We run bag and carton lines, and we own and repair the machines in them. We want a floor-mounted six-axis palletizing robot arm to take over stacking at the ends of the lines.

1. Volume: 300 arms a year.
2. Load: 50 kg, gripper included, at a working radius of 2,050 mm from the base axis to the wrist centre. The tool flange faces down when stacking, and the load's centre lies up to 200 mm beyond it.
3. Stations stand all round the arm: a full 360° about the base, with no dead sector, at 150°/s or more.
4. At 1,500 mm from the base axis, the down-facing flange must work from 300 mm below the stand's top to 1,500 mm above it.
5. Return to a taught place within ±0.5 mm.
6. The last 700 mm before the gripper must pass a gap 250 mm wide, with none of the arm's own leads outside it.
7. Dusty halls: IP54.
8. The arm holds its pose when power fails. Base, shoulder and elbow need hard stops that hold the drives' full torque. Whatever a crash spoils must be replaceable in the cell.
9. Our fitters must be able to change any motor without parting the arm's links, and a damaged wrist as one unit.
10. It bolts to our flat steel stands, threaded for four M20 studs on a 484 mm square. Grippers fit ISO 9409-1-100-6-M8. Our cabinet supplies three-phase 400 V, 5 kVA over a cycle.
11. A lift truck moves it between cells: forks 150 × 50 mm, spreading to 1,000 mm over their outsides.
12. Mass: 530 kg at most.
13. The maker is a foundry and machine shop. It can't grind gear teeth, and tooling must suit this volume.

## Design

**Reach and load cases**

The shoulder axis J2 stands 150 mm ahead of the base axis J1 and 585 mm up. The upper arm is 890 mm long. The wrist centre lies 1,000 mm along the forearm, whose line is 160 mm off the elbow axis J3. Stretched out: 150 + 890 + √(1,000² + 160²) = 2,053 mm.

At 1,500 mm radius with the flange down, the high place needs J2 at 25°, J3 at −32° and J5 at 97°. The low place needs 78°, −7° and 19°. All lie inside the ranges: J2 −85 to 140°, J3 −185 to 75°, J5 ±125°.

Three cases size the arm: holding 50 kg at full stretch, J3 at peak torque with the wrist stretched, and J1 driving into its stop.

**Main choices**

| Question | Option | Result |
|---|---|---|
| Wrist motors | In the wrist | 15.6 kg moves out by about 1 m and adds 153 N m at J2, past its rating; leads run along the forearm |
| | **Behind the elbow, nested shafts** | Forearm free of leads |
| J1 motor | On the axis | Blocks the way of the harness |
| | **Beside it, 36:128 gears** | 66 mm way through the centre |
| J1 stop | Fixed dog | Finger and pin take 80 mm at 207 mm radius, so about 338° is left |
| | **Swinging dog** | 360° |
| Forearm bearings | J4 reducer's own | 980 N m, 1,960 for a moment; about 2,500 is needed |
| | Next reducer size | About 1,760 N m, and about 222 mm across |
| | **Tapered roller pair** | Carries it inside a 168 mm barrel |

**Torque at each axis**

Every axis ends in a bought cycloidal reducer. Play in the spur gears is divided by the reducer behind them, so their teeth can stay as hobbed. J1's 0.28 mm of tooth play is 0.2 arcmin at the turret, or 0.14 mm at 2.2 m.

| Axis | Motor, ratio | Holding need, N m | Rated / peak, N m |
|---|---|---|---|
| J1 | 4.4 kW, 124 | none | 1,960 / 4,900 |
| J2 | 4.4 kW, 153 | 3,085 (estimate) | 3,136 / 7,840 |
| J3 | 3 kW, 101 | 1,040 (estimate), 1,140 with the load 200 mm out | 1,230 / 3,690 |
| J4 | 1.3 kW, 72 | 50 × 9.81 × 0.375 = 184, and about 10 for the wrist | 250 / 660 |
| J5 | 1.3 kW, 77 | 184, and about 10 for the wrist | 245 / 610 |
| J6 | 1.3 kW, 57 | none with the flange down | 167 / 410 |

J1 runs at 170°/s: 28.3 rpm × 124.4 = 3,525 rpm at a 3,600 rpm motor. The inertia at full reach is estimated at 660 kg m², so peak torque reaches that speed in 660 × 2.97 / 4,900 = 0.4 s.

**Carrying the forearm**

The forearm turns on a steel journal in two 95 × 130 × 23 tapered roller bearings, back to back. Their load centres are 52 mm apart, so 2,500 N m puts about 50 kN on each. The static rating is about 172 kN, to be confirmed when ordering. The J4 reducer sits behind them and drives the journal through a quill with a 48 mm neck. The neck bends, which keeps most of the forearm's tilt off the reducer.

Two long shafts run on to the wrist for J5 and J6. They slide into splined sockets there, so the wrist pulls off whole and the aluminium forearm may grow with heat.

**Turret, arm and elbow**

The elbow turns beside the upper arm, not between cheeks, which allows 260° of travel. The harness runs inside the arm. J1's torque reaches the shoulder hub through the turret's wall, so its front leg has a ribbed buttress. The toe is estimated at 116 MPa against about 120 allowed in as-cast iron. That is too close for an estimate: the stress there must be calculated in detail before release, and the buttress thickened if it comes out higher.

**Stops that fail in the right order**

J1's peak puts 4,900 / 0.207 = 24 kN on the stop finger. A 25 mm buffer would see 48 MPa there and be crushed, so the finger meets the dog with a bare steel toe, 54 mm wide and 8 mm high. The dog's round pin prints a line about 3 mm wide into it. The finger's 46 × 25 mm neck, 106 mm above the toe's middle, sees 289 MPa with its fillets left out, and S355 springs back. The neck bends fully at about 46 kN, with the pin at the toe's upper edge. The hardened dog then has an estimated 950 MPa at worst, of the 1,250 MPa it bears, so the finger gives way first if its steel yields below 355 × 1,250 / 950 = 467 MPa. S355 sets only a least yield, so the order for the plate must cap it. The finger unscrews from outside.

**Materials and processes**

At 300 a year, sand patterns pay and permanent moulds don't.

| Pieces | Material | Process and what it asks |
|---|---|---|
| Base, turret, upper arm, elbow and wrist housings | Ductile iron | Sand-cast, milled: draft, cores, proud seats |
| J4 housing, forearm, wrist fork | Aluminium A356 | Sand-cast, T6, machined |
| Journals, bearing housing, cartridge, retainer, seal sleeve, cable tube, tool flange | C45 | Turned; bearing and seal seats ground |
| 11 spur gears | 16MnCr5 | Hobbed, case-hardened; only bores ground |
| Shafts, idler pin, quill, pinion plates | 42CrMo4 | Turned at about 30 HRC |
| Stop dog | 42CrMo4 | Milled, 45 HRC |
| Stop finger; J3 stop | S355 | Laser-cut; milled |
| Brackets, connector panel | S235 | Laser-cut; brackets bent |
| Fork pockets and feet | S235 | Sawn, welded |
| Wrist cover, J5 cap, bearing spacer | 6061-T6 | Cover laser-cut, others turned |
| Tube liner; gaskets; battery board | Acetal; NBR; FR4 | Turned; cut from sheet; etched |

Bought: motors with brakes and absolute encoders, reducers, bevel gears, bearings, seals, buffers and connectors.

**Leads**

Twelve motor leads and an earth lead make a bundle 36.5 mm across. It rises through the J1 tube. A clip holds it in the base and a grommet in the turret grips each lead; the 1.2 m between them, a loop in the base and the way up the tube, takes the half turn each way at 150° per metre. Sleeved loops pass the shoulder and the elbow. No lead runs along the forearm.

**Assembly and service**

1. Base, cable tube, J1 reducer and wheel, then the turret with its motors and the J2 reducer.
2. Upper arm onto the J2 reducer.
3. Wrist, forearm and elbow built on the bench, then hung on the arm as one.
4. Harness and connector panel.

Each motor draws out with its pinion or input gear. Every brake is in its motor, so whatever that axis holds up must be propped first. A slipped prop would drop the arm on the fitter, so for J2's and J3's motors the arm must hang in slings from a hoist instead, good for all that lies beyond J2: 144 + 85 + 39 + 13 + 50 = 331 kg. Twelve M6 screws free the wrist.

**Check against the brief**

| Need | Verdict |
|---|---|
| 300 a year | Met: no piece needs permanent moulds |
| 50 kg at 2,050 mm, flange down | Reach met: 2,053 mm. Load not shown: J2 stays below 3,085 of 3,136 N m, but only by estimate. With the wrist stretched straight and the load 200 mm out, J2 needs about 3,180, over its rating. The lighter upper arm and elbow housing must bring both down, and J2's need be worked out anew from their masses |
| 360°, 150°/s | Met: 360°, 170°/s |
| Working heights | Met |
| ±0.5 mm | To be tested; J6's gears add 1.9 arcmin |
| 250 mm gap, no leads | Met: 214 mm over the wrist's covers and screws |
| IP54 | To be tested; the stand closes the base from below |
| Hold without power | Met: J2's brake gives 44 × 153 = 6,700 N m, J3's 2,020, J4's 360 and J5's 385 |
| Hard stops | **Missed**: J1's steel finger holds its peak torque, but J2's buffer sees 42 kN on 40 × 40 mm, 26 MPa, and J3's 26 kN on 60 × 20 mm, 22 MPa. Such pressures crush polyurethane, so steel beside each of these buffers must take over. Crashes at speed into J2's and J3's stops are unproven, and a spare finger's dowel holes must be reamed to its turret in the cell. J2's lugs are cast on the turret and strike a block cast on the upper arm, where J3's stop lands too, so at both joints a bolted piece must give way before the castings |
| Motor and wrist changes | Met; for J2's and J3's motors the arm hangs from a hoist |
| Stand, tool flange | Met: four M20 studs on a 484 mm square; six M8 on a 100 mm circle, 63 mm recess |
| 5 kVA | To be tested; a start may draw about 25 kVA for a moment, and the buyer must say whether the cabinet can feed that |
| Fork truck | Met: openings 190 × 90 mm, 724 mm between centres, so 724 + 150 = 874 of 1,000 mm over the forks |
| 530 kg | **Missed**: links estimated at 134 + 168 + 144 + 85 + 39 + 13 = 583 kg |
| No tooth grinding | Met |

The wrist axes have software limits only. The iron castings are where weight would be taken out first. To lose 53 kg, the upper arm and the elbow housing must be cast in A356, and their strength and stiffness worked out anew. The arm alone, about 94 kg without the reducers' parts, would lose 94 × (1 − 2.7 / 7.1) = 58 kg at equal walls, which leaves too little for thicker ones.

**Open points**

The model that follows still lacks these, and all three hold up its release:

- stops at J2 and J3 that outlast their buffers and spare the castings
- the lighter upper arm and elbow housing, with J2's torque worked out anew
- a detailed calculation of the stress at the toe of the turret's front leg

design.py (build123d, millimetres) builds the pieces and their assembly, and ends with product, the parts list, where each made piece names the folder of its shop programs. Part 1 of 6:

FILE: design.py
"""Six-axis palletizing robot arm, 50 kg, 2050 mm."""

import math
from collections import namedtuple
from functools import cache

from build123d import *


# ---------------------------------------------------------------- axes
SHOULDER_X, SHOULDER_Z = 150, 585
ARM_LENGTH = 890
FOREARM_Z, WRIST_X = 160, 1000
FLANGE_X = 175
J1_POSE, J2_POSE, J3_POSE, J5_POSE = 88, -41, 50.5, 80.5
J1_RANGE, J2_RANGE, J3_RANGE = (-180, 180), (-85, 140), (-185, 75)
J4_RANGE, J5_RANGE, J6_RANGE = (-180, 180), (-125, 125), (-360, 360)
OVERRUN = 0.6  # degrees from the end of a range to its buffer
PAYLOAD = 50

# ---------------------------------------------------------------- standard parts
Thread = namedtuple("Thread", "pitch clear head socket")
THREADS = {3: Thread(0.5, 3.4, 5.5, 2.5), 4: Thread(0.7, 4.5, 7, 3), 5: Thread(0.8, 5.5, 8.5, 4), 6: Thread(1, 6.6, 10, 5),
           8: Thread(1.25, 9, 13, 6), 10: Thread(1.5, 11, 16, 8), 12: Thread(1.75, 13.5, 18, 10)}  # ISO 4762, ISO 273
KEYS = {12: (4, 4, 2.5), 15: (5, 5, 3), 19: (6, 6, 3.5), 22: (6, 6, 3.5), 30: (8, 5, 3.1), 34: (8, 5, 3.1), 35: (10, 8, 5), 55: (12, 6, 3.9)}  # DIN 6885 (the low form on hollow shafts): width, height, depth in the shaft
Ring = namedtuple("Ring", "bore d width")
B6202, B6206, B6807, B6810, B6812, B6819 = Ring(15, 35, 11), Ring(30, 62, 16), Ring(35, 47, 7), Ring(50, 65, 7), Ring(60, 78, 10), Ring(95, 120, 13)
B6900, B6901, B6902, B6903, B6904, B6910, B6912 = Ring(10, 22, 6), Ring(12, 24, 6), Ring(15, 28, 7), Ring(17, 30, 7), Ring(20, 37, 9), Ring(50, 72, 12), Ring(60, 85, 13)
B32919, CUP_WIDTH, CUP_BORE, CUP_ANGLE, CONE_RIB = Ring(95, 130, 23), 18, 116, 13.5, 112  # tapered rollers, ISO 355
J1_SEAL, J4_SEAL, J5_SEAL, FOREARM_SEAL = Ring(80, 100, 10), Ring(60, 85, 8), Ring(60, 72, 7), Ring(38, 52, 7)  # DIN 3760
J4_OUTPUT_SEAL, J5_SOCKET_SEAL, J6_SOCKET_SEAL = Ring(110, 130, 8), Ring(48, 62, 8), Ring(22, 32, 7)  # DIN 3760
J4_CIRCLIP, J5_CIRCLIP, J6_CIRCLIP, CIRCLIP_PLAY = Ring(52, 62.8, 2), Ring(32.3, 39.9, 1.5), Ring(14.3, 18.7, 1), 0.1  # DIN 471, as they sit in their grooves
DOG_WASHER, END_WASHER, FLAT_WASHER = Ring(13.5, 44, 4), Ring(5.5, 18, 2), Ring(6.4, 12, 1.6)  # DIN 440, DIN 440, ISO 7089
SHIM = 1  # a pack of DIN 988 rings behind each mitre gear, chosen to set its mounting distance
J5_SHIM, CROWN_SHIM, J6_SHIM = Ring(30.1, 42, SHIM), Ring(15.1, 21, SHIM), Ring(12.1, 18, SHIM)
PRELOAD_SHIM = Ring(95.1, 115, SHIM)  # a pack that sets the preload of the forearm's bearings
THRUST_WASHER, CROSS_SPACER, IDLER_SPACER = Ring(15.2, 21, 1.5), Ring(15.2, 20, 4), Ring(10.2, 13, 2.5)
PIN, PIN_DEPTH = 6, 8  # mastering: each axis has a reamed hole on both its links, and the gauge's pin enters both at one angle only
Dowel = namedtuple("Dowel", "d length fast free")  # the depths of the hole that it is pressed into, and of the other if that is blind
LINK_DOWEL, J4_DOWEL, STOP_DOWEL = Dowel(6, 12, 8, 4.5), Dowel(6, 24, 8, 4.5), Dowel(12, 30, 17, None)
SLOT_LENGTH, SLOT_WIDTH = 8, 6.03  # a dowel beside a spigot sets only the angle: its free end stands in a slot that points at the axis
EARTH_WASHER, LOCK_WASHER = Ring(8.4, 16, 1.6), Ring(8.4, 15, 0.8)
NUTS = {6: (10, 5.2), 8: (13, 6.8), 20: (30, 18)}  # ISO 4032: across the flats, height
EARTH_T, EARTH_BARREL = 1, (9, 15)  # of the ring lug
CORD, CORD_GROOVE, CORD_DEPTH = 2, 2.7, 1.5  # O-rings and their grooves: 25% squeeze, 78% fill
PORT, PORT_PITCH, PORT_DEPTH = 10, 1, 8  # grease ports M10 x 1
PORT_SEAT = (20, 2)  # DIN 3852-1: the spot face of a port in a cast skin
LEAD_IN = 0.8
EDGE_BREAK = 0.4  # on the cut edges that a hand or a lead meets
TIGHT = 0.01  # what a ground seat is larger than its bearing (k5), and smaller than its keyed gear, which goes on by hand
SLIP = 0.02  # the play of a shaft in its socket, and of a ring that is bonded or floats
LAND = 0.1  # what is plunge-ground off a shaft where a seal's lip runs, after induction hardening
DRAFT = 1.5

# ---------------------------------------------------------------- servo motors: flange face at z = 0, shaft along +z, sockets on +x
Motor = namedtuple("Motor", "frame flange length cap cap_top cap_height pilot circle screw shaft reach sockets socket_gap oil_seal")
MAIN_MOTOR = Motor(180, 18, 288, 128, 96, 19, 114.3, 200, 12, 35, 65, 28, 48, Ring(40, 55, 7))
ELBOW_MOTOR = Motor(130, 13, 210, 88, 72, 21, 110, 145, 8, 22, 57, 22, 44, Ring(27, 41, 7))
WRIST_MOTOR = Motor(88, 11, 232, 60, 56, 9, 80, 100, 6, 19, 35, 20, 31, Ring(24, 35, 7))
MOTOR_PILOT, MOTOR_SHOULDER = 3, 3
NOSE, OIL_SEAL_SUNK = 1, 0.5  # each hub stands on the shaft's shoulder by a nose of the shoulder's size, and so runs clear of the motor's face and its seal
CHANNEL, CHANNEL_DEPTH = (0.17, 0.23, 0.26), 0.035  # along the sides of the smaller motors, as shares of the frame: from the middle to its slope, its floor and its wall
PLUG_D, PLUG_LENGTHS, PLUG_THREAD, PLUG_GRIP, PLUG_LIFT, SOCKET_NOSE = 27, (68, 52), 23, 8, 28, 36  # M23 plugs, for power and for signals
MOTOR_EYES = [(78, -220), (-78, -52)]  # holes for lifting eyes in the large motors

# ---------------------------------------------------------------- cycloidal reducers: the case's flange stands on z = 0, the output is toward +z
Reducer = namedtuple("Reducer", "spigot back d flange nose nose_length carrier out_d out bearing case_circle case_screw case_count out_circle out_screw out_count input_d ratio face_seal")
J1_UNIT = Reducer(284, 10, 347, 92, 0, 0, 245, 300, 135, 295, 316, 12, 11, 200, 12, 16, 130, 35, 85)  # hollow
J2_UNIT = Reducer(284, 18, 325, 30, 284, 20, 245, 245, 79, 274, 304, 12, 16, 205, 12, 20, 56, 153, 181)
J3_UNIT = Reducer(204, 20, 244, 24, 204, 18, 170, 170, 55, 194, 224, 10, 16, 135, 12, 12, 38, 101, 111)
J4_UNIT = Reducer(142, 60, 168, 12, 142, 8, 112, 112, 30, 134, 154, 6, 12, 92, 8, 8, 70, 36, 0)  # hollow; it turns the forearm, which has bearings of its own
J5_UNIT = Reducer(106, 10, 164, 16, 126, 22, 98, 98, 45, 117, 150, 6, 16, 76, 8, 8, 26, 57, 89)
J6_UNIT = Reducer(112, 12, 144, 16, 116, 10, 88, 88, 33, 104, 130, 5, 12, 76, 6, 12, 22, 57, 0)
INPUT_BEARINGS = {J1_UNIT: (B6819, [37]), J4_UNIT: (B6810, [3]), J5_UNIT: (B6904, [-2, 34]), J6_UNIT: (B6903, [-6, 13])}  # and where they stand; J2's and J3's inputs hang on their motors
CARRIER_BACK = 2  # how far a carrier's back lies inside its case
GREASE_WAY, J1_DRAIN_Z = 6, 160

# ---------------------------------------------------------------- gears
Gear = namedtuple("Gear", "module teeth bore face length hub nose recess", defaults=(0, None))  # the nose bears on an inner ring or a shoulder alone; the recess (diameter, depth) takes a circlip, a washer or a plate
J1_PINION, J1_WHEEL = Gear(2, 36, 35, 28, 63, 54, MAIN_MOTOR.oil_seal.bore), Gear(2, 128, 100, 24, 24, 0)
J4_PINION, J4_WHEEL = Gear(2, 31, 19, 18, 73, 32, WRIST_MOTOR.oil_seal.bore, (26, 4)), Gear(2, 62, 55, 16, 34, 84, recess=(74, 11))
J5_PINION, J5_WHEEL = Gear(2, 32, 19, 16, 53, 32, WRIST_MOTOR.oil_seal.bore, (26, 4)), Gear(2, 44, 34, 14, 24, 50, nose=41)
J6_PINION, J6_WHEEL = Gear(2, 30, 19, 14, 34, 32, WRIST_MOTOR.oil_seal.bore), Gear(2, 30, 15, 12, 15, 28)
WRIST_GEAR, IDLER_GEAR = Gear(1.5, 34, 15, 12, 21, 28, nose=22, recess=(22, 3)), Gear(1.5, 34, 22, 12, 14.5, 30)
J5_BEVEL, J5_CROWN, J6_BEVEL = Gear(2, 26, 30, 8, 60, 40), Gear(2, 26, 15, 8, 44, 30), Gear(2, 18, 12, 8, 32, 24)  # mitre gears; length: from the apex to the back
# The spur gears' flanks stay as hobbed and hardened, so their teeth are cut thin: 0.28 of play at J1 and 0.2 and 0.15 in the wrist's drives, of which the quench, run-out and
# the centres take 0.22, 0.16 and 0.1 at worst. Behind the reducers that is 0.2 arcmin at J1, 0.3 at J4, 0.5 at J5 and 1.9 at J6. A gear shop would grind them
BACKLASH, J1_BACKLASH, BEVEL_BACKLASH = 0.05, 0.18, 0.02  # off each tooth: a share of the module; on the J1 wheel and on the lapped mitre gears, mm
J1_PLATE, PINION_PLATE = Ring(13.5, 48, 8), Ring(6.6, 25, 6)  # the end plates that clamp the pinions: they carry their screws' whole preload across the bores at under 200 MPa
BEVEL_NOSE, BEVEL_KEY, CROWN_KEY = 14, (15.5, 31.5), (24, 42)  # from the apex: the end of a J6 shaft, its key, and that of the J5 input
J1_WHEEL_Z, WHEEL_WEB, WHEEL_RIM, WHEEL_CIRCLE = 308, 12, 222, 115
J4_WHEEL_X, J5_WHEEL_X, J6_WHEEL_X = 156, 138, 120.3

# ---------------------------------------------------------------- base
FOOT, FOOT_SEAT, FOOT_EDGE, FOOT_SIDE, EAR, EAR_CUT, EAR_ROOT = 32, 30, 262, 255, 278, 250, 200
DRUM_FOOT, DRUM_TOP, DRUM_Z, DRUM_WALL, DRUM_CEILING = 238, 211, 145, 15, 112
BOX_X, BOX_Y, BOX_Z, BOX_WALL, BASE_BLEND = -275, 200, 133, 14, 5
WINDOW_Y, WINDOW_Z, MOUTH_LAND = 160, (28, 106), 5
FRONT_NOTCH, DOG_NOTCH, NOTCH_X, DOG_CHEEK, DOG_CHEEK_X = 42, 57, 156, 17, -214
PAD_T, BRACKET_PAD, EARTH_AT, EARTH_BOSS = 4, (37, 38), (-235, 155), (26, 46)  # on top of the box: the pad of the zero bracket, and the boss of the earth stud
STUD, STUD_D, STUD_HOLE, STUD_LENGTH, STUD_SEAT, DOWEL = 242, 20, 22, 110, 42, (215, 218)
BENCH = 25  # how far the anchor studs go into the steel stand, which is the site's
POCKET_X, POCKET_Y, POCKET, POCKET_WALL, POCKET_R = 152, 362, (200, 100, 100), 5, 10
STRAP, STRAP_Y, STRAP_SCREWS, STRAP_SCREW_Y = (80, 237, 25), 225, 44, 240
DOG_X, DOG_LENGTH, DOG_R, DOG_ENDS, DOG_PLATE, DOG_HEIGHT, DOG_POSE = -172, 52, 13, (17, 14), 16, 42, 12  # ends: the plate's radius at the pivot and at the pin
DOG_PIVOT, DOG_PLAY, DOG_FLOAT, DOG_BOSS, DOG_BOSS_Z, DOG_RELIEF = 30, 0.2, 0.3, 60, 88, 37
DOG_STOP = 42  # how far off the middle its pin stands when its flank lies on the wall of the notch
DOG_SWING, DOG_TAPER = (math.degrees(math.asin(rise / DOG_LENGTH)) for rise in (DOG_STOP, DOG_ENDS[0] - DOG_ENDS[1]))
PANEL, PANEL_Z, PANEL_T, GASKET_T = (392, 122), 68, 4, 2
PANEL_SCREWS = [(y, z) for y in (-174, -58, 58, 174) for z in (-51, 49)]
BLANKS, BLANK_D, BLANK_HOLE = [(-120, 40), (-76, 40)], 24, 16
Connector = namedtuple("Connector", "at length height cut holes gland")
CONNECTORS = [Connector((-100, -8), 93, 76, (86, 35), (103, 32), 36), Connector((10, -8), 73, 70, (66, 35), (83, 32), 32)]  # power 16B, encoders 10B, DIN EN 175301-801
CONNECTOR_BASE, CONNECTOR_WIDTH, INSERT, GLAND = 28, 43, 12, 24
BOARD, BOARD_AT, BOARD_HOLES, BOARD_T, STANDOFF, STANDOFF_D = (60, 60), (88, 0), (51, 51), 1.6, 8, 4.2
BOARD_SOCKETS, SOCKET_HEIGHT = ((21, 0), (-21, 0)), 7  # for the battery and for the encoders
BATTERY, BATTERY_AT, BATTERY_HOLES, BATTERY_EAR = (32, 54, 20), (140, -1), 64, 4
TUBE_D, TUBE_BORE, TUBE_COLLAR, TUBE_COLLAR_T, TUBE_TOP, TUBE_LAND = 80, 71, 94, 6, 360, 16
LINER_D, LINER_BORE, LINER_LENGTH, LINER_FLANGE, LINER_FLANGE_T = 77, 66, 25, 88, 4
GROMMET_D, GROMMET_T, GROMMET_Z, GROMMET_HEAD, RISER_R = 88, 16, 380, (96, 3), 25
SLACK_R, SLACK_ANGLE = 160, 125  # the harness's loop in the base

# ---------------------------------------------------------------- turret: x forward, y to the left
DISC_R, DISC_Z, RIM_Z, CONE_R, CONE_Z = 185, 272, 330, 92, 370
GEAR_ROOM_R, GEAR_ROOM_Z, SEAL_Z, PINION_ROOM_R, PINION_ROOM_Z = 137, 338, 348, 46, 282
WHEEL_BEARING_Z, WHEEL_BOSS_R, GROMMET_BOSS_R = 334.5, 70, 51
J1_MOTOR_ANGLE, SHELF, SHELF_Z, SHELF_T, BULGE_R, BULGE_ANGLE, J1_PORT_BOSS = -107, 186, 372, 23, 62, 19, 24
CAST_BEVEL = 1.5  # round the shelf, the port's boss and the finger's pad, where no chamfer mill comes
J1_SCREW_ANGLES, J1_SCREW_SEAT = (137, 116, 95, 74, 53, 32, -36, -56, -79, -135, -157), 312
WALL_Y, WALL_PARTING, WALL_EDGE, WALL_BLEND = (-2, 42), 2, 4, 5
WALL_FRONT = [(286, 478), (210, 380), (130, 320)]
WALL = [(-170, 320), (-131, 474, 25), (-50, 556, 60), (-15, 625), (230, 625), *WALL_FRONT]
WALL_WINDOW = [(-78, CONE_Z - 10), (-78, 440, 25), (-35, 484, 25), (58, 410, 20), (58, CONE_Z - 10)]
BUTTRESS_X, BUTTRESS_Y, BUTTRESS_TAPER = 80, -54, 7  # it thickens the wall's front leg under the hub, from this x and out to this y
BUTTRESS = [(BUTTRESS_X, WALL_FRONT[-1][1]), (BUTTRESS_X, 414, 25), (35, 474), *WALL_FRONT]
BUTTRESS_POCKET = [(110, 369, 12), (142, 369, 12), (194, 412, 12), (110, 412, 12)]
BUTTRESS_BLEND, FRONT_LEG_BLEND, POCKET_BLEND = 15, 12, 8  # into the wall, into the disc, and round the pocket's floor
HUB_R, HUB_RIM_R, HUB_Y, HUB_RECESS_R, HUB_FLOOR = 175, 167, (-62, 44), 146, -20
J2_MOTOR_Y, J2_SEAT_Y, J2_ROOM_Y, J2_PORT_R = -26, 16, -6, 112
Buffer = namedtuple("Buffer", "length width t screws")  # polyurethane on a steel plate, with sunk screws
J2_BUFFER, J3_BUFFER, BUFFER_PLATE = Buffer(40, 40, 25, [(0, 0)]), Buffer(60, 20, 20, [(-18, 0), (18, 0)]), 3
LUG_R, LUG_Y, LUG_TIP, LUG_ROOT = (170, 206), 85, 14, 46
TOP_LUG_Y, TOP_LUG_R, J2_PIN_R, EYE_ANGLE, EYE_PAD, EYE_R = (-12, 19), 10, 181, 118, 32, 183
TAB_ANGLE, TRAY_ANGLE, PAD_R, PAD_Z, J1_PIN_R = -165, 97, 190, 297, 247
FINGER_T, FINGER_R, FINGER_HEAD, FINGER_TIP, FINGER_NECK, FINGER_SCREWS, FINGER_DOWELS = 25, 195, (124, 56), 30, 46, (60, 26), [(-50, 0), (50, 0)]
FINGER_Z, FINGER_TOE = (154, 264, 300), (54, 8)  # z: of its tip, its neck and its screws; toe: the width and height of the steel that meets the dog
WALL_CLIPS = [(-103, 392), (-103, 432)]

# ---------------------------------------------------------------- upper arm: z along it, y to the left
SHOULDER_R, ELBOW_R, SHOULDER_Y, ELBOW_Y, FLANK_LEAN, HUB_INSET = 162, 123, 70, 137, 3, 0.3
FLANK = [(130, 165), (111, 320), (103, 520), (107, 720)]  # half width, z
CROWN, CROWN_R, ARM_EDGE = [(-170, 198), (0, 230), (200, 252), (420, 258), (640, 250), (840, 229), (1020, 200)], 900, 15  # z, y
BELLY = [(-170, 86), (135, 86), (410, 128), (1020, 128)]  # z, y
BEVELS = [(20, 127, 70, 0.27), (300, 96, 112, 0.2), (580, 82, 128, 0.29), (860, 84, 128, 0.75)]  # z, where the bevel leaves the belly (x, y), its lean
HOLLOW = [(70, 88, 92, 128, 218), (260, 88, 96, 124, 236), (450, 78, 85, 140, 240), (640, 68, 85, 142, 232), (830, 56, 68, 172, 213)]  # z, half widths, y
SHOULDER_RECESS, ELBOW_RECESS = (128, 190, 125), (97, 142, 170)  # radius, its tip, y of its floor
STOP_NOTCH = (72, 152, 690, 800)  # where J3's buffers land: x of its floor, y of its side, z of its ends
BLOCK_R, BLOCK_Y, BLOCK_ANGLE = (166, 208), 47, 16
ARM_RELIEF, ARM_PORTS, ARM_CLIPS, SPOT = 12, (58, 34), ((62, 39), (-28, 27)), 3  # clips: how far along, height of the boss
ARM_EARTH = (36, 30)

# ---------------------------------------------------------------- elbow housing: x along the forearm, y to the left
DOME = [(0, 17), (88, 17), (92, 35), (108, 35), (110, 49), (124, 49), (127, 71), (129, 71), (130, 88), (129, 113), (0, 113)]  # radius, y
ELBOW_PARTING, ELBOW_FACE, J3_MOTOR_Y, J3_SEAT_Y, J3_PAD, J3_PORT_R = 88, 113, 5, 92, 134, 80
GUSSET = [(-70, 104), (-9, 152, 150), (62, 243, 12), (100, 247), (104, 279, 5), (138, 279, 8), (148, 100), (0, 0)]
GUSSET_PROUD, GUSSET_RELIEF, STOP_RELIEF = 4, 146, 100  # its face stands over the hub's, and is relieved to these radii round the reducer and the stop
CHIN_Y, CHIN = 50, [(60, 100), (194, 100), (194, 58, 10), (168, -22, 30), (95, -80), (60, -60)]
MOTOR_X, PLATE_X, PLATE_Y, PLATE_Z = 97, 122, -106, (86, 284)
GEARBOX_X, GEARBOX_Y, GEARBOX_Z, GEARBOX_ROUNDS = 200, (-100, 100), (56, 282), (85, 42)
GEARBOX_BOSS_R = 15  # round the gear room's grease ports
GEARBOX_ROOM = ((112, 184), (-91, 88), (72, 272))
WRIST_MOTOR_ANGLES = (125.5, 58, 200)  # of the J4, J5 and J6 motors round the forearm, from the left upward
CHIN_SCREWS, SIDE_SCREWS = [(156, 20), (156, -8)], [(180, 165), (180, 190)]
J3_PIN, J3_LUG_Y = (10, -141), (64, 92)
STOP_SPAN, STOP_DEPTH, STOP_HEIGHT = (100, 170), 25, 36  # J3's stop block: its faces along the arm, and the metal behind them
STOP_SCREWS, STOP_DOWELS = [(152, 0), (175, -32), (175, 32)], [(186, -12), (186, 12)]

# ---------------------------------------------------------------- forearm: x from the elbow
BARREL_R, BARREL_FLANGE_R, BARREL_FLANGE, BARREL_SPIGOT, BARREL_PILOT, BARREL_CIRCLE, J4_SEAT_X, BARREL_END = 84, 99, 13, 140, 8, 184, 290, 400
FOREARM_X, FOREARM_END, FOREARM_R, FOREARM_WALL = 405, 840, (65, 58), 12
NECK_R, NECK_X, END_R, END_T, END_CIRCLE, END_SPIGOT, END_PILOT = 52, (784, 806), 74, 14, 134, 88, 4
END_STEP, END_SEAT = 19, (84, 50)  # the screws stand in threes, so many degrees apart, on cast pads that are milled flush along an arc: its radius, the width
FOREARM_BOSSES, BOSS_D, BOSS_Z, RIB, RIB_X, RIB_R = (450, 758), 26, (79, 72), 14, 780, 63
BARREL_PORTS, BARREL_SEAL_X, J4_LUG = (245, 325), 196, (409, 421, 85, 16)  # the lug for J4's mastering pin: its faces, its reach, its width
CARTRIDGE_D, CARTRIDGE_FLANGE, CARTRIDGE_T, CARTRIDGE_CIRCLE, CARTRIDGE_WEB, CARTRIDGE_PLAY = 100, 130, 8, 116, 3, 0.2
J4_PIN = (J4_UNIT.case_circle / 2, 0)
J4_SEAT_DEPTH, CUP_WAY, CUP_SHOULDER, CUP_GAP = 28, 132, 120, 6  # the bore that the rear cup comes in by, and the bore and width of the shoulder between the cups
FOREARM_COLLAR, FOREARM_COLLAR_T, FOREARM_PILOT, FOREARM_CIRCLE, FOREARM_SCREWS = 108, 5, 5, 76, 12  # of the forearm's journal
QUILL_D, QUILL_FLANGE, QUILL_FILLET, QUILL_RAMP, QUILL_SPLINE, QUILL_GAP = 48, 12, 4, 6, 20, 1
J4_SHAFT_D, J4_SHAFT_BORE, J4_SOCKET = 65, 40, 27
J5_SHAFT_D, J5_SHAFT_BORE, J5_SHAFT_X = 38, 22, 134
J6_SHAFT_D, J6_SHAFT_X = 20, 114.5  # it would whirl at 4500 rpm, and runs at 3130 at most

# ---------------------------------------------------------------- wrist: about its centre
HEAD_R, HEAD_Y, HEAD_NECK, HEAD_SEAT = 56, (-48, 40), 38, (3, 4)
HEAD_DOME = [(END_R, -143), (61, -131), (46, -122), (HEAD_NECK, -103)]
HEAD_BORE, HEAD_RELIEF, HEAD_ROOM, HEAD_ROOM_Y, BEVEL_WAY, BEVEL_CORE, HEAD_PORTS = 58, 64, 60, 22, 40, 35, (8, -26)
# The long shafts slide in sockets of the wrist's bevel shafts, so the wrist comes off whole and the forearm may grow with heat. From its mouth a socket has a pilot, whose O-ring
# keeps a packing of molybdenum grease in, then room for the shaft's neck, an involute spline, and room for the chips. At the axes' peak torques the flanks bear 2 (J5) and 8 MPa (J6)
Socket = namedtuple("Socket", "d bore mouth teeth")
J5_SOCKET, J6_SOCKET, SOCKET_GAP = Socket(48, 36, -178, 42), Socket(22, 15, -142, 16), 2
J4_OUTPUT_SOCKET = Socket(B32919.bore, 54, J4_SEAT_X + J4_UNIT.out + QUILL_FLANGE + QUILL_GAP, 64)  # the forearm's journal, with x from the elbow: a plain bore, then the quill's spline
SOCKET_PILOT, SOCKET_NECK, SPLINE_LENGTH, CHIP_ROOM = 7, 12, 14, 3
SPLINE_MODULE, SPLINE_ANGLE, SPLINE_PLAY, PILOT_PLAY = 0.8, 25, 0.06, 0.04
J5_SOCKET_BEARING, J6_SOCKET_BEARING, J5_SOCKET_SEAL_X, J6_SOCKET_SEAL_X = -143, -101, -153, -139
J5_PIN_X, J5_LUG_Y, J5_PIN_BOSS, J6_PORT_X = -97, (-68, -54), (16, -46), 97
RIGHT_CHEEK, CHEEK_R, LEFT_CHEEK, COVER_T, COVER_GASKET_T = (-74, -50), 90, (42, 88), 8, 1
CHEEK = [(-55, -50, 48), (44, -71, 60), (128, -50, 34), (128, 50, 34), (44, 71, 60), (-55, 50, 48)]
BRIDGE = [(60, 13, 8), (70, 28, 10), (92, 35), (94, 52, 4), (118, 54)]
J6_SEAT_X, CROSS_X = 128, 88
TRAIN_FLOOR, TRAIN_R, JOURNAL_CIRCLE, RETAINER, RETAINER_T, FORK_BEARING_Y = 62, (42, 30, 30), 50, (42, 58), 3, 49.5
COVER_SCREWS = [(-47.5, 0)] + [(x, side * z) for x, z in ((-22, 43), (22, 58), (66, 57), (113, 35)) for side in (1, -1)]
CAP_D, CAP_DOME, CAP_FLANGE, CAP_HEIGHT, CAP_CIRCLE = 137, 116, 7, 23, 127
TOOL_D, TOOL_T, TOOL_CIRCLE, TOOL_RECESS, TOOL_RECESS_DEPTH, TOOL_PIN, TOOL_PILOT = 125, 17, 100, 63, 6, 8, 3  # ISO 9409-1-100-6-M8
TOOL_BORE, TOOL_DOWEL_R, TOOL_COLLAR, TOOL_COLLAR_T, J6_PIN = 40, 26, 144, 6, (-66, 0)  # J6's mastering pin goes through the collar

# ---------------------------------------------------------------- bent strips: thickness, width, straights and the bends between them, holes on the first leg, and for clips or pins on a later one
Strip = namedtuple("Strip", "t width legs bends holes clips pins leg", defaults=([], -1))
ZERO_TAB = Strip(4, 32, (54, 57), (90,), [(10, -8, 5.5), (10, 8, 5.5)], [], [(49, 0)])
ZERO_BRACKET = Strip(5, 30, (25, 82, 30), (90, 90), [(7, -7, 5.5), (7, 7, 5.5)], [], [(23, 0)])
SLEEVE_TRAY = Strip(4, 80, (48, 76), (90,), [(15, -12, 6.6), (15, 12, 6.6)], [(20, 20)])
SLEEVE_BRACKET = Strip(4, 60, (24, 28), (90,), [(10, -20, 6.6), (10, 20, 6.6)], [(17, -8)])
ELBOW_TRAY = Strip(5, 36, (96, 123), (90,), [(12, 0, 6.6), (40, 0, 6.6)], [(110, 0)])
SIDE_BRACKET = Strip(4, 34, (48, 13, 58, 26), (90, -90, -90), [(10, 0, 6.6), (35, 0, 6.6)], [(30, 0)], leg=2)
LEAD_POST = Strip(5, 32, (126, 18), (90,), [(10, -7, 5.5), (10, 7, 5.5)], [])
SLEEVE, CLIP_WIDTH, CLIP_T = 50, 16, 1.5
SLEEVE_CLIP, BASE_CLIP, BUNDLE_CLIP, WRAP = 52, 38, 30, 28  # the clips' bores, and the length of the rubber tape that is wound hard on the leads until each clip squeezes it
LEADS, EARTH_D = [(12, 8), (12, 8), (10, 6), (9, 6), (9, 6), (9, 6)], 4  # diameters of each motor's power and encoder lead
BASE_LAY = [(0.5, -12), (-10, -10), (-12, 0.5), (-4.5, 13.5), (6.5, -2), (13, -7.5), (12, 6.5), (-3, -3), (4.5, 13), (-11.5, 10), (-1.5, 5), (15, -1), (9.5, -12.5)]  # where they lie in a bundle, the earth lead last: 36.5 across
ARM_LAY = [(-1, -8.5), (9.5, 4), (-8.5, 2.5), (5.5, 9), (1, 2.5), (-9, -5.5), (8, -4), (-1, 10.5), (-6.5, 9.5)]  # those of J3 to J6: 27 across


# ================================================================ tools of the trade
def polar(r, angle):
    return r * math.cos(math.radians(angle)), r * math.sin(math.radians(angle))


def circle_of(d, count, start=0.0):
    return [polar(d / 2, start + 360 * k / count) for k in range(count)]


def corners(width, height):
    return [(u * width / 2, v * height / 2) for u in (-1, 1) for v in (-1, 1)]


def on_z(z=0.0, x=0.0, y=0.0, way=1):
    """A face at that height, looking up or down. Its u is x."""
    return Plane((x, y, z), (1, 0, 0), (0, 0, way))


def on_y(y=0.0, x=0.0, z=0.0, way=-1):
    """A face looking along y. Its u is x; looking to -y its v is z."""
    return Plane((x, y, z), (1, 0, 0), (0, way, 0))


def on_x(x=0.0, y=0.0, z=0.0, way=1):
    """A face looking along x. Its u is y; looking to +x its v is z."""
    return Plane((x, y, z), (0, 1, 0), (way, 0, 0))


def on_rim(angle, r=PAD_R, z=PAD_Z):
    """A face on the turret's rim, looking outward. Its v is z."""
    return Plane((*polar(r, angle), z), (*polar(1, angle + 90), 0), (*polar(1, angle), 0))


def outline(plane, points):
    """A face through corners (u, v) or (u, v, radius)."""
    face = Face(Wire.make_polygon([p[:2] for p in points]))
    for u, v, *r in points:
        if r and r[0]:
            face = face.fillet_2d(r[0], [face.vertices().sort_by_distance((u, v, 0))[0]])
    face = face if face.normal_at().Z > 0 else -face
    return face.moved(plane.location)


def oblong(plane, us, vs, r=0.0):
    return outline(plane, [(us[0], vs[0], r), (us[1], vs[0], r), (us[1], vs[1], r), (us[0], vs[1], r)])


def disc(plane, d):
    return Face(Wire.make_circle(d / 2)).moved(plane.location)


def turned(profile, plane=Plane.XY, mode=Mode.ADD):
    """Revolves corners (radius, height) about the plane's normal."""
    return revolve(outline(Plane(plane.origin, plane.x_dir, -plane.y_dir), profile), Axis(plane.origin, plane.z_dir), mode=mode)


def stepped(steps, edge=LEAD_IN):
    """The side of a shaft from steps (diameter, from, to), with a chamfer at each end."""
    side = [p for d, a, b in steps for p in ((d / 2, a), (d / 2, b))]
    (r0, z0), (r1, z1) = side[0], side[-1]
    return [(r0 - edge, z0), (r0, z0 + edge), *side[1:-1], (r1, z1 - edge), (r1 - edge, z1)]


def bored(steps, edge=LEAD_IN):
    """The side of a bore from steps (diameter, from, to), with a chamfer at each mouth, last to first."""
    side = [p for d, a, b in steps for p in ((d / 2, a), (d / 2, b))]
    (r0, z0), (r1, z1) = side[0], side[-1]
    return [(r1 + edge, z1), (r1, z1 - edge), *side[-2:0:-1], (r0, z0 + edge), (r0 + edge, z0)]


def in_turn(start, *steps):
    """Steps (diameter, from, to) from where the first starts, and each one's diameter and end."""
    return [(d, a, b) for (d, b), a in zip(steps, [start, *(end for d, end in steps)])]


def broken(points, *which):
    """A profile with those of its square corners chamfered."""
    def toward(p, q):
        return tuple(a + (b - a) * EDGE_BREAK / math.dist(p, q[:2]) for a, b in zip(p, q))

    return [q for k, p in enumerate(points) for q in ([toward(p, points[k - 1]), toward(p, points[k + 1])] if p in which else [p])]


def solid(side):
    return [(0, side[0][1]), *side, (0, side[-1][1])]


Seat = namedtuple("Seat", "face d depth")


def cut_seats(*seats):
    """Bores with a flat floor and a lead-in."""
    for face, d, depth in seats:
        turned([(0, 0), (d / 2 + LEAD_IN, 0), (d / 2, -LEAD_IN), (d / 2, -depth), (0, -depth)], face, Mode.SUBTRACT)


def cut_bores(*bores):
    """Seats without a lead-in."""
    for face, d, depth in bores:
        extrude(disc(face, d), -depth, mode=Mode.SUBTRACT)


Rim = namedtuple("Rim", "face r start end")  # a round edge between two angles; the face looks into the metal


def break_rims(*rims):
    for face, r, start, end in rims:
        section = Plane(face.location * Rot(0, 0, start) * Plane.XZ.location)
        revolve(outline(section, [(r - EDGE_BREAK, 0), (r + EDGE_BREAK, 0), (r + EDGE_BREAK, 2 * EDGE_BREAK)]), Axis(face.origin, face.z_dir), end - start, mode=Mode.SUBTRACT)


Groove = namedtuple("Groove", "d floor start end")  # sunk from the diameter d, outside or in a bore


def o_ring_groove(d, z):
    return Groove(d, d - 2 * CORD_DEPTH, z - CORD_GROOVE / 2, z + CORD_GROOVE / 2)


def cut_grooves(*grooves):
    for d, floor, start, end in grooves:
        rim = d / 2 + math.copysign(0.5, d - floor)
        turned([(rim, start), (floor / 2, start), (floor / 2, end), (rim, end)], mode=Mode.SUBTRACT)


class Holes(namedtuple("Holes", "face spots d depth kind through sunk pitch above", defaults=("drill", True, None, None, 0))):
    """Equal holes at spots of a face. kind: drill, tap or ream. sunk: a counterbore's diameter and depth. above: cast metal over the face."""

    def places(self, lift=0.0):
        return [self.face.location * Pos(u, v, lift) for u, v in self.spots]

    def lead(self):
        return self.pitch or THREADS[self.d].pitch

    def mouth(self):
        return self.sunk[0] if self.sunk else self.d

    def core(self):
        """The drill, and how deep it goes in a blind hole."""
        if self.kind == "tap":
            return round(self.d - self.lead() + 0.001, 1), self.depth + 2.5 * self.lead()
        return (round(self.d - 0.3, 1), self.depth + 0.5) if self.kind == "ream" else (self.d, self.depth)


def clear(face, spots, size, depth, **more):
    return Holes(face, spots, THREADS[size].clear, depth, **more)


def tapped(face, spots, size, depth, through=False, **more):
    return Holes(face, spots, size, depth, "tap", through, **more)


def ports(face, spots, depth, through=True, **more):
    return Holes(face, spots, PORT, depth, "tap", through, pitch=PORT_PITCH, **more)


def reamed(face, spots, d=PIN, depth=PIN_DEPTH, through=False, **more):
    return Holes(face, spots, d, depth, "ream", through, **more)


def drilled(face, spots, d, depth):
    return Holes(face, spots, d, depth, through=False)


def cut_holes(*sets):
    for h in sets:
        r, top = h.d / 2, h.above
        side = [(h.sunk[0] / 2, top), (h.sunk[0] / 2, -h.sunk[1]), (r, -h.sunk[1])] if h.sunk else [(r, top)]
        if not h.through:
            core, deep = h.core()
            side += [(r, -h.depth), *[(core / 2, -h.depth), (core / 2, -deep)] * (core < h.d), (0, -deep - 0.18 * core)]
        else:
            side += [(r, -h.depth), (0, -h.depth)]
        tool = Solid.revolve(outline(Plane.XZ, [(0, top), *side]), 360, Axis.Z)
        add([tool.moved(p) for p in h.places()], mode=Mode.SUBTRACT)


def cut_mouths(*sets):
    """Breaks the edges of holes, or of their counterbores."""
    for h in sets:
        for place in h.places():
            turned([(0, 0), (h.mouth() / 2 + EDGE_BREAK, 0), (h.mouth() / 2 - EDGE_BREAK, -2 * EDGE_BREAK), (0, -2 * EDGE_BREAK)], Plane(place), Mode.SUBTRACT)


def cut_dowel_slot(face):
    """Along the face's u."""
    with BuildSketch(face, mode=Mode.PRIVATE) as slot:
        SlotOverall(SLOT_LENGTH, SLOT_WIDTH)
    extrude(slot.sketch, -LINK_DOWEL.free, mode=Mode.SUBTRACT)


def threads_of(*sets):
    return [{"male": False, "d": h.d, "pitch": h.lead(), "from": list(p.position), "to": list(q.position)}
            for h in sets if h.kind == "tap" for p, q in zip(h.places(), h.places(-h.depth))]


def keyway_top(d):
    width, height, depth = KEYS[d]
    return d / 2 + height - depth + 0.3


def cut_keyway(d, z0, z1):
    extrude(oblong(on_z(z0), (0, keyway_top(d)), (-KEYS[d][0] / 2, KEYS[d][0] / 2)), z1 - z0, mode=Mode.SUBTRACT)


def key_face(d, z0, z1):
    """The floor of a key's seat on the +x side of a shaft."""
    width, height, depth = KEYS[d]
    with BuildSketch(on_x(d / 2 - depth, 0, (z0 + z1) / 2)) as seat:
        SlotOverall(z1 - z0, width, rotation=90)
    return seat.sketch


def edges_at(part, test):
    return [e for e in part.edges() if all(test(e @ t) for t in (0, 0.3, 0.7, 1))]


def rim_of(part, plane):
    """The outline of the largest face that lies in the plane."""
    return max((f for f in part.faces().filter_by(plane) if near(plane.to_local_coords(f.center()).Z, 0)), key=lambda f: f.area).outer_wire()


def rim_break(part, plane):
    """What a chamfer takes off that outline, from outside the cast skin; the plane looks out of the part."""
    slab = Solid.extrude(Face(rim_of(part, plane).offset_2d(EDGE_BREAK)), plane.z_dir * -3 * EDGE_BREAK)
    return slab - slab.chamfer(2 * EDGE_BREAK, None, rim_of(slab, plane).edges())


def near(a, b):
    return abs(a - b) < 0.01


def centres(a, b):
    return a.module * (a.teeth + b.teeth) / 2


# ================================================================ bought parts
@cache
def make_screw(size, length):
    """ISO 4762."""
    t = THREADS[size]
    with BuildPart() as screw:
        turned([(0, -length), (size * 0.4, -length), (size / 2, size * 0.1 - length), (size / 2, 0), (t.head / 2, 0), (t.head / 2, size * 0.9), (t.head / 2 - size * 0.1, size), (0, size)])
        with BuildSketch(on_z(size)):
            RegularPolygon(t.socket / 2, 6, major_radius=False)
        extrude(amount=-0.55 * size, mode=Mode.SUBTRACT)
    return screw.part


@cache
def make_ring(bore, d, width):
    """A washer or a plain bush."""
    with BuildPart() as ring:
        turned([(bore / 2, 0), (d / 2, 0), (d / 2, width), (bore / 2, width)])
    return ring.part


def raceway(b, play, edge):
    r, middle, half = 0.34 * b.bore + 0.16 * b.d + play, b.width / 2, b.width / 6 - play
    return [(r, edge), (r, middle - half), (r - 0.6, middle - half), (r - 0.6, middle + half), (r, middle + half), (r, b.width - edge)]


@cache
def make_inner_ring(b):
    with BuildPart() as ring:
        turned([*raceway(b, 0, 0), *bored([(b.bore, 0, b.width)], 0.3)])
    return ring.part


@cache
def make_outer_ring(b):
    """With the room of the balls and the two seals."""
    rim = 0.16 * b.bore + 0.34 * b.d
    with BuildPart() as ring:
        turned([(rim, 0.3), (rim, 0), *stepped([(b.d, 0, b.width)], 0.3), (rim, b.width), (rim, b.width - 0.3), *raceway(b, 0.03, 0.3)[::-1]])
    return ring.part


def cup_race(z, play=0.0):
    """A spot of a tapered bearing's outer raceway; the cone's back is at z = 0."""
    return CUP_BORE / 2 + (B32919.width - z) * math.tan(math.radians(CUP_ANGLE)) - play, z


@cache
def make_cone():
    """With the room of the rollers."""
    b, start = B32919, B32919.width - CUP_WIDTH
    with BuildPart() as ring:
        turned([(CONE_RIB / 2, 0), (CONE_RIB / 2, start - 1), cup_race(start, 0.02), cup_race(b.width, 0.02), *bored([(b.bore, 0, b.width)])])
    return ring.part


@cache
def make_cup():
    b, start = B32919, B32919.width - CUP_WIDTH
    with BuildPart() as ring:
        turned([*stepped([(b.d, start, b.width)]), cup_race(b.width), cup_race(start)])
    return ring.part


def make_lip_seal(s):
    r, big, w = s.bore / 2, s.d / 2, s.width
    with BuildPart() as seal:
        turned([(r + 1, 0), (big, 0), (big, w), (big - 1.5, w), (big - 1.5, 1.5), (r + 2.2, 1.5), (r + 2.2, w - 1), (r + 0.8, w - 1), (r - 0.1, w - 2.5), (r + 1, w / 3)])
    return seal.part


def make_o_ring(bore):
    with BuildPart() as ring:
        Torus((bore + CORD) / 2, CORD / 2)
    return ring.part


@cache
def make_key(width, height, length):
    """DIN 6885 A, along z and standing on x = 0."""
    with BuildPart() as key:
        with BuildSketch(on_x(z=length / 2)):
            SlotOverall(length, width, rotation=90)
        extrude(amount=height)
    return key.part


def make_circlip(c):
    """DIN 471; its lugs lie on -x."""
    band = (c.d - c.bore) / 2
    with BuildPart() as clip:
        with BuildSketch():
            with Locations((band / 4, 0)):
                Circle(c.d / 2 - band / 4)
            with Locations([(-c.bore / 2 - 0.7 * band, side * band) for side in (1, -1)]):
                Circle(0.8 * band)
                Circle(0.3 * band, mode=Mode.SUBTRACT)
            Circle(c.bore / 2, mode=Mode.SUBTRACT)
            Rectangle(c.d, 0.6 * band, align=(Align.MAX, Align.CENTER), mode=Mode.SUBTRACT)
        extrude(amount=c.width)
    return clip.part


@cache
def make_dowel(p):
    """Ground to m6, as it stands in the hole that it is pressed into, from z = 0."""
    with BuildPart() as dowel:
        turned(solid(stepped([(p.d + TIGHT, 0, p.length)], p.d / 10)))
    return dowel.part


def make_stud():
    with BuildPart() as stud:
        turned(solid(stepped([(STUD_D, -STUD_LENGTH, 0)], 0.6)))
    return stud.part

@cache
def make_nut(size):
    """ISO 4032."""
    flats, height = NUTS[size]
    r, edge = flats / 2, flats / 15
    with BuildPart() as nut:
        with BuildSketch():
            RegularPolygon(r, 6, major_radius=False)
        extrude(amount=height)
        turned([(size / 2, 0), (r, 0), (1.2 * r, edge), (1.2 * r, height - edge), (r, height), (size / 2, height)], mode=Mode.INTERSECT)
    return nut.part


def make_lock_nut():
    """ISO 7040 M6."""
    with BuildPart() as nut:
        add(make_nut(6))
        turned([(3, NUTS[6][1]), (4.7, NUTS[6][1]), (4, 7), (3, 7)])
    return nut.part


@cache
def make_set_screw(size):
    """ISO 4026, as long as it is thick."""
    with BuildPart() as screw:
        turned([(0, -size), (0.38 * size, -size), (size / 2, -0.88 * size), (size / 2, 0), (0, 0)])
        with BuildSketch():
            RegularPolygon(size / 4, 6, major_radius=False)
        extrude(amount=-0.4 * size, mode=Mode.SUBTRACT)
    return screw.part


@cache
def make_earth_lug():
    """DIN 46234 8-6.."""
    with BuildPart() as lug:
        extrude(disc(Plane.XY, 14), EARTH_T)
        extrude(oblong(Plane.XY, (0, EARTH_BARREL[1]), (-2.5, 2.5)), EARTH_T)
        extrude(disc(on_x(EARTH_BARREL[0], 0, 3), 6), EARTH_BARREL[1] - EARTH_BARREL[0])
        cut_holes(Holes(on_z(EARTH_T), [(0, 0)], LOCK_WASHER.bore, EARTH_T))
    return lug.part


def make_grease_plug():
    """DIN 908 M10 x 1."""
    with BuildPart() as plug:
        turned([(0, -PORT_DEPTH), (PORT / 2, -PORT_DEPTH), (PORT / 2, 0), (7, 0), (7, 2.5), (6.5, 3), (0, 3)])
        with BuildSketch(on_z(3)):
            RegularPolygon(2.5, 6, major_radius=False)
        extrude(amount=-5, mode=Mode.SUBTRACT)
    return plug.part


def buffer_holes(b):
    return clear(on_z(b.t), b.screws, 6, b.t, sunk=(11, b.t - BUFFER_PLATE))


def make_block_buffer(b):
    with BuildPart() as buffer:
        with BuildSketch():
            RectangleRounded(b.length, b.width, 2)
        extrude(amount=b.t)
        fillet(buffer.edges().group_by(Axis.Z)[-1], 1)
        cut_holes(buffer_holes(b))
    return buffer.part


def make_blanking_plug():
    with BuildPart() as plug:
        turned([(0, -PANEL_T), (BLANK_HOLE / 2 + 0.2, -PANEL_T), (BLANK_HOLE / 2 + 0.2, 0), (BLANK_D / 2, 0), (BLANK_D / 2, 1.5, 1), (0, 1.5)])
    return plug.part


def clip_centre(d):
    """Where the cable lies in a clip whose screw stands at the origin; it runs along y."""
    return d / 2 + 10, 0, d / 2 + CLIP_T


@cache
def make_clip(d):
    """DIN 3016, of that bore."""
    x, _, z = clip_centre(d)
    with BuildPart() as clip:
        extrude(disc(on_y(CLIP_WIDTH / 2, x, z), 2 * z), CLIP_WIDTH)
        extrude(oblong(Plane.XY, (-8, x), (-CLIP_WIDTH / 2, CLIP_WIDTH / 2)), 2 * CLIP_T)
        extrude(disc(on_y(CLIP_WIDTH / 2, x, z), d), CLIP_WIDTH, mode=Mode.SUBTRACT)
        cut_holes(clear(on_z(2 * CLIP_T), [(0, 0)], 6, 2 * CLIP_T))
    return clip.part


# ---------------------------------------------------------------- servo motors
def motor_spots(m, turn=0):
    return circle_of(m.circle, 4, 45 + turn)


def motor_rooms(m):
    """Along z: the front bearing, the stator, the rear bearing, the brake and the encoder.."""
    return [(-a * m.length, -b * m.length) for a, b in ((0.09, 0.03), (0.66, 0.11), (0.74, 0.68), (0.92, 0.76), (1.02, 0.94))]


def motor_seal(m):
    return round(m.pilot + 2)


def motor_end_hole(m):
    return tapped(on_z(m.reach), [(0, 0)], {35: 12, 22: 8, 19: 6}[m.shaft], m.shaft)


def plug_places(m):
    """Power, then encoder: the mouths of the sockets, which look toward the flange."""
    return [Pos(m.frame / 2 + PLUG_LIFT, side * m.socket_gap / 2, m.sockets + SOCKET_NOSE - m.length) for side in (1, -1)]


def motor_notch(m):
    """Where the frame's corners are cut away for the flange screws."""
    return m.circle / 2 / math.sqrt(2) - THREADS[m.screw].head / 2 - 1


def motor_section(m, z, grow=0.0):
    half, notch = m.frame / 2 + grow, motor_notch(m)
    quarter = [(half, notch - 6), (half - 4, notch - 1), (notch + 3, notch - 1), (notch - 1, notch + 3), (notch - 1, half - 4), (notch - 6, half)]
    return outline(on_z(z), [p for c, s in ((1, 0), (0, 1), (-1, 0), (0, -1)) for p in [(u * c - v * s, u * s + v * c) for u, v in quarter]])


def add_heads(faces, d, height):
    """Heads of the screws that hold a bought unit together."""
    with BuildPart(mode=Mode.PRIVATE) as head:
        extrude(disc(Plane.XY, d), height)
        with BuildSketch(on_z(height)):
            RegularPolygon(0.28 * d, 6, major_radius=False)
        extrude(amount=-0.6 * height, mode=Mode.SUBTRACT)
    add([head.part.moved(face.location) for face in faces])


def oil_seal_z(m):
    return MOTOR_PILOT - OIL_SEAL_SUNK - m.oil_seal.width


@cache
def make_motor(m):
    half, cover = m.frame / 2, m.frame / 18
    front, stator, rear, brake, encoder = motor_rooms(m)
    with BuildPart() as motor:
        extrude(oblong(Plane.XY, (-half, half), (-half, half), m.frame / 12), -m.flange)
        extrude(motor_section(m, -m.flange, -1), m.flange + cover - m.length)
        extrude(motor_section(m, cover - m.length), -cover)
        if m is not MAIN_MOTOR:  # channels between the frame's ribs
            slope, floor, wall = (share * m.frame for share in CHANNEL)
            skin, deep = half - 1, half - 1 - CHANNEL_DEPTH * m.frame
            for angle in (0, 90, 180, 270):
                for side in (1, -1) * (angle > 0):
                    channel = [(skin, side * slope), (deep, side * floor), (deep, side * wall), (skin, side * wall)]
                    extrude(outline(on_z(-m.flange), channel).rotate(Axis.Z, angle), m.flange + cover - m.length, mode=Mode.SUBTRACT)
        turned([(0, 0), (m.cap / 2, 0), (m.cap_top / 2, m.cap_height, 4), (0, m.cap_height)], on_z(-m.length, way=-1))
        turned(solid([(m.pilot / 2 - 0.01, 0), (m.pilot / 2 - 0.01, MOTOR_PILOT - 0.5), (m.pilot / 2 - 0.5, MOTOR_PILOT)]))
        ears = corners(m.frame * 0.86, m.frame * 0.42) + corners(m.frame * 0.42, m.frame * 0.86)
        add_heads([on_z(-m.length, u, v, -1) for u, v in ears if m is MAIN_MOTOR or (u > 0) == (abs(u) > abs(v))], 4 + m.frame / 30, 2 + m.frame / 45)
        if m is MAIN_MOTOR:  # the cap's own rim and screws
            extrude(disc(on_z(-m.length, way=-1), m.cap + m.frame / 7.5), 2)
            add_heads([on_z(-m.length - 2, u, v, -1) for u, v in circle_of(m.cap + m.frame / 15, 8, 22.5)], m.frame / 36, 2.5)
        if m is ELBOW_MOTOR:  # its cap has an eight-sided rim
            extrude(outline(on_z(-m.length, way=-1), [(u, v, 6) for u, v in circle_of(0.9 * m.frame, 8)]), 4)
            add_heads([on_z(-m.length - 4, u, v, -1) for u, v in circle_of(0.78 * m.frame, 4, 45)], 7, 3)
        if m is MAIN_MOTOR:
            cut_holes(drilled(on_x(motor_notch(m) - 1), MOTOR_EYES, 6, 10))
        for place in plug_places(m):  # angled sockets
            x, y, z = place.position
            extrude(oblong(on_x(half - 2, y, z - SOCKET_NOSE), (-14, 14), (-14, 14), 3), 7)
            add_heads([on_x(half + 5, y + u, z - SOCKET_NOSE + v) for u, v in corners(21, 21)], 4.5, 2)
            turned([(0, 0), (11.5, 0), (11.5, PLUG_LIFT + 13, 6), (0, PLUG_LIFT + 13)], on_x(half, y, z - SOCKET_NOSE))
            turned([(0, -SOCKET_NOSE - 6), (12.5, -SOCKET_NOSE - 6, 4), (12.5, 0), (PLUG_THREAD / 2, 0), (PLUG_THREAD / 2, PLUG_GRIP), (0, PLUG_GRIP)], on_z(z, x, y))
        for (z0, z1), d in ((front, 2 * m.shaft), (stator, 0.76 * m.frame), (rear, 2 * m.shaft), (brake, 0.68 * m.frame), (encoder, 0.5 * m.frame), ((encoder[0], 0), m.oil_seal.bore + 1),
                            ((oil_seal_z(m), MOTOR_PILOT), m.oil_seal.d)):
            extrude(disc(on_z(z0), d), z1 - z0, mode=Mode.SUBTRACT)
        cut_face_groove(motor_seal(m), 0)
        cut_holes(clear(Plane.XY, motor_spots(m), m.screw, m.flange))
    return motor.part


@cache
def make_motor_part(m, which):
    """The stator, a bearing, the brake or the encoder, each a ring round the rotor.."""
    front, stator, rear, brake, encoder = motor_rooms(m)
    (z0, z1), bore, d = {"stator": (stator, 0.52 * m.frame + 1, 0.76 * m.frame), "bearing": ((0, rear[1] - rear[0]), m.oil_seal.bore + 0.1, 2 * m.shaft),
                         "brake": (brake, m.oil_seal.bore + 0.5, 0.68 * m.frame), "encoder": (encoder, 10.2, 0.5 * m.frame)}[which]
    with BuildPart() as part:
        turned([(bore / 2, z0), (d / 2, z0), (d / 2, z1), (bore / 2, z1)])
    return part.part


@cache
def make_rotor(m):
    """With its magnets and its key.."""
    front, stator, rear, brake, encoder = motor_rooms(m)
    body = m.oil_seal.bore
    with BuildPart() as rotor:
        turned(solid(stepped([(10, encoder[0] + 1, encoder[1] + 1), (body, encoder[1] + 1, stator[0] + 6), (0.52 * m.frame, stator[0] + 6, stator[1] - 6),
                              (body, stator[1] - 6, MOTOR_SHOULDER), (m.shaft, MOTOR_SHOULDER, m.reach)])))
        extrude(key_face(m.shaft, m.reach * 0.25, m.reach - 3), KEYS[m.shaft][1])
        cut_holes(motor_end_hole(m))
    return rotor.part


def make_plug(length):
    r = PLUG_D / 2
    with BuildPart() as plug:
        turned([(PLUG_THREAD / 2, 0), (r, 0), (r, 22), (r - 1, 23), (r - 1, length - 16), (r - 0.3, length - 15), (r - 0.3, length - 8), (r - 4, length), (0, length), (0, PLUG_GRIP + 1), (PLUG_THREAD / 2, PLUG_GRIP + 1)])
        with BuildSketch(on_z(2)):
            with PolarLocations(r, 14):
                Rectangle(1.4, 2.6)
        extrude(amount=17, mode=Mode.SUBTRACT)
    return plug.part


# ---------------------------------------------------------------- reducers
def housed(ring):
    """The bore that a bearing is pressed into (N6)."""
    return ring.d - TIGHT * (1 + (ring.d > 50))


def sliding(d):
    """A spigot that slides into a seat of that size."""
    return d - round(d / 2500, 2)


def case_spots(u):
    return [polar(u.case_circle / 2, -a) for a in J1_SCREW_ANGLES] if u is J1_UNIT else circle_of(u.case_circle, u.case_count, 180 / u.case_count)


def out_spots(u):
    return circle_of(u.out_circle, u.out_count, 180 / u.out_count)


def main_bearings(u):
    """Where the two angular-contact bearings start, and their width.."""
    z0, z1 = 2 - u.back * (u.spigot > u.bearing + 6), u.flange + u.nose_length - 3
    width = round((z1 - z0) / 4)
    return z0 + 1, z1 - width, width


def case_seal(u):
    """For the O-ring on the spigot that closes the grease room."""
    return o_ring_groove(u.spigot, -5)


J4_NOSE_SEAL = o_ring_groove(J4_UNIT.nose, J4_UNIT.flange + J4_UNIT.nose_length / 2)


def cut_face_groove(bore, z):
    """For an O-ring in a face that looks along +z."""
    r = (bore + CORD) / 2
    turned([(r - CORD_GROOVE / 2, z), (r + CORD_GROOVE / 2, z), (r + CORD_GROOVE / 2, z - CORD_DEPTH), (r - CORD_GROOVE / 2, z - CORD_DEPTH)], mode=Mode.SUBTRACT)


def case_holes(u):
    if u is J1_UNIT:
        return [tapped(on_z(way=-1), [(x, -y) for x, y in case_spots(u)], u.case_screw, 24)]
    pin = {J4_UNIT: [J4_PIN], J6_UNIT: [J6_PIN]}.get(u)  # J4's dowel and J6's mastering pin pass through a spare hole
    return ([clear(on_z(u.flange), case_spots(u), u.case_screw, u.flange)] + [clear(on_z(u.flange), pin, PIN, u.flange)] * bool(pin)
            + [tapped(on_z(way=-1), circle_of(CAP_CIRCLE, 8), 4, 8)] * (u is J5_UNIT))


def carrier_holes(u):
    """For its screws, then the ways that the grease takes through it, and last its plug.."""
    face, back, length = on_z(u.out), on_z(CARRIER_BACK - u.back, way=-1), u.out + u.back - CARRIER_BACK
    screws = clear(face, out_spots(u), u.out_screw, length) if u in (J4_UNIT, J5_UNIT) else tapped(face, out_spots(u), u.out_screw, 2 * u.out_screw)
    if u is J1_UNIT:
        rim, r = on_y(-u.out_d / 2, 0, DISC_Z - J1_DRAIN_Z), u.out_circle / 2
        return [screws, drilled(back, [(0, r)], 12, length + J1_SEAT_Z - J1_DRAIN_Z + 5), drilled(rim, [(0, 0)], 8, u.out_d / 2 - r), ports(rim, [(0, 0)], 11, False, sunk=(16, 1))]
    if u is J5_UNIT:
        return [screws, Holes(face, [(0, -u.out_circle / 2), (0, HEAD_ROOM / 2 - 5)], GREASE_WAY, length)]
    if u is J6_UNIT:
        return [screws, reamed(face, [(TOOL_DOWEL_R, 0)], LINK_DOWEL.d, LINK_DOWEL.fast), drilled(back, [(0, 20)], GREASE_WAY, length - 7), drilled(on_y(-20, 0, u.out - 11), [(0, 0)], 5, 20), ports(face, [(0, 0)], 13)]
    return [screws]


@cache
def make_case(u):
    first, second, width = main_bearings(u)
    top, gap = u.flange + u.nose_length, u.carrier / 2 + 0.5
    steps = [(sliding(u.spigot), -u.back, 0), (u.d, 0, u.flange)] + [(sliding(u.nose), u.flange, top)] * bool(u.nose)
    with BuildPart() as case:
        turned([*stepped(steps), (gap, top), (gap, second + width), (u.bearing / 2, second + width), (u.bearing / 2, first), (gap, first), (gap, -u.back)])
        cut_grooves(case_seal(u), *[J4_NOSE_SEAL] * (u is J4_UNIT))
        cut_holes(*case_holes(u))
    return case.part


def input_steps(u):
    """The input's diameters along z, and its bore.."""
    ring, places = INPUT_BEARINGS.get(u, (None, []))
    if u is J1_UNIT:
        top = DISC_Z - WHEEL_BEARING_Z
        return in_turn(top - ring.width, (ring.bore + TIGHT, top), (J1_WHEEL.bore - SLIP, DISC_Z - J1_WHEEL_Z), (u.input_d, places[0] - 2), (ring.bore + 6, places[0]), (ring.bore, places[0] + ring.width)), TUBE_D + 6
    if u in (J2_UNIT, J3_UNIT):
        m, face, end = (MAIN_MOTOR, J2_MOTOR_Y - J2_SEAT_Y, 58) if u is J2_UNIT else (ELBOW_MOTOR, J3_MOTOR_Y - J3_SEAT_Y, -8)
        return in_turn(face + MOTOR_SHOULDER, (m.oil_seal.bore, face + MOTOR_SHOULDER + NOSE), (u.input_d, end)), THREADS[motor_end_hole(m).d].clear
    if u is J4_UNIT:
        return in_turn(-u.back, (u.input_d, places[0] - 2), (ring.bore + 4, places[0]), (ring.bore, places[0] + ring.width)), J5_SHAFT_D + 4
    between = [(ring.bore, places[0] + ring.width), (u.input_d, places[1])]
    if u is J5_UNIT:
        return in_turn(places[0], *between, (ring.bore, u.out), (J5_CROWN.bore - TIGHT, u.out + 23)), 0
    seat = CROSS_X + J6_BEVEL.length + SHIM - J6_SEAT_X
    return in_turn(CROSS_X + BEVEL_NOSE - J6_SEAT_X, (J6_BEVEL.bore - TIGHT, seat), *between, (ring.bore, places[1] + ring.width)), 0


@cache
def make_carrier(u):
    """With the cranks and the lobed discs, as one body.."""
    first, second, width = main_bearings(u)
    back, top, collar = CARRIER_BACK - u.back, u.flange + u.nose_length, u.bearing - 3
    steps = [(u.carrier, back, first + width + 0.1), (collar, first + width + 0.1, second - 0.1)]
    steps += [(u.carrier, second - 0.1, top + 2), (sliding(u.out_d), top + 2, u.out)] if u.out_d > u.carrier else [(sliding(u.carrier), second - 0.1, u.out)]
    (shaft, bore), (ring, places) = input_steps(u), INPUT_BEARINGS.get(u, (None, []))
    through = {J1_UNIT: TUBE_D + 0.2, J2_UNIT: 30, J3_UNIT: 24, J4_UNIT: bore}.get(u)
    with BuildPart() as carrier:
        turned(solid(stepped(steps)))
        for d, z0, z1 in shaft + [(J6_BEVEL.hub, back, shaft[0][2])] * (u is J6_UNIT):
            extrude(disc(on_z(z0 - 1), d + 2), z1 - z0 + 2, mode=Mode.SUBTRACT)
        for z in places:
            extrude(disc(on_z(z), ring.d), ring.width, mode=Mode.SUBTRACT)
        if through:
            extrude(disc(on_z(back), through), u.out - back, mode=Mode.SUBTRACT)
        if u.face_seal:
            cut_face_groove(u.face_seal, u.out)
        cut_holes(*carrier_holes(u))
    return carrier.part
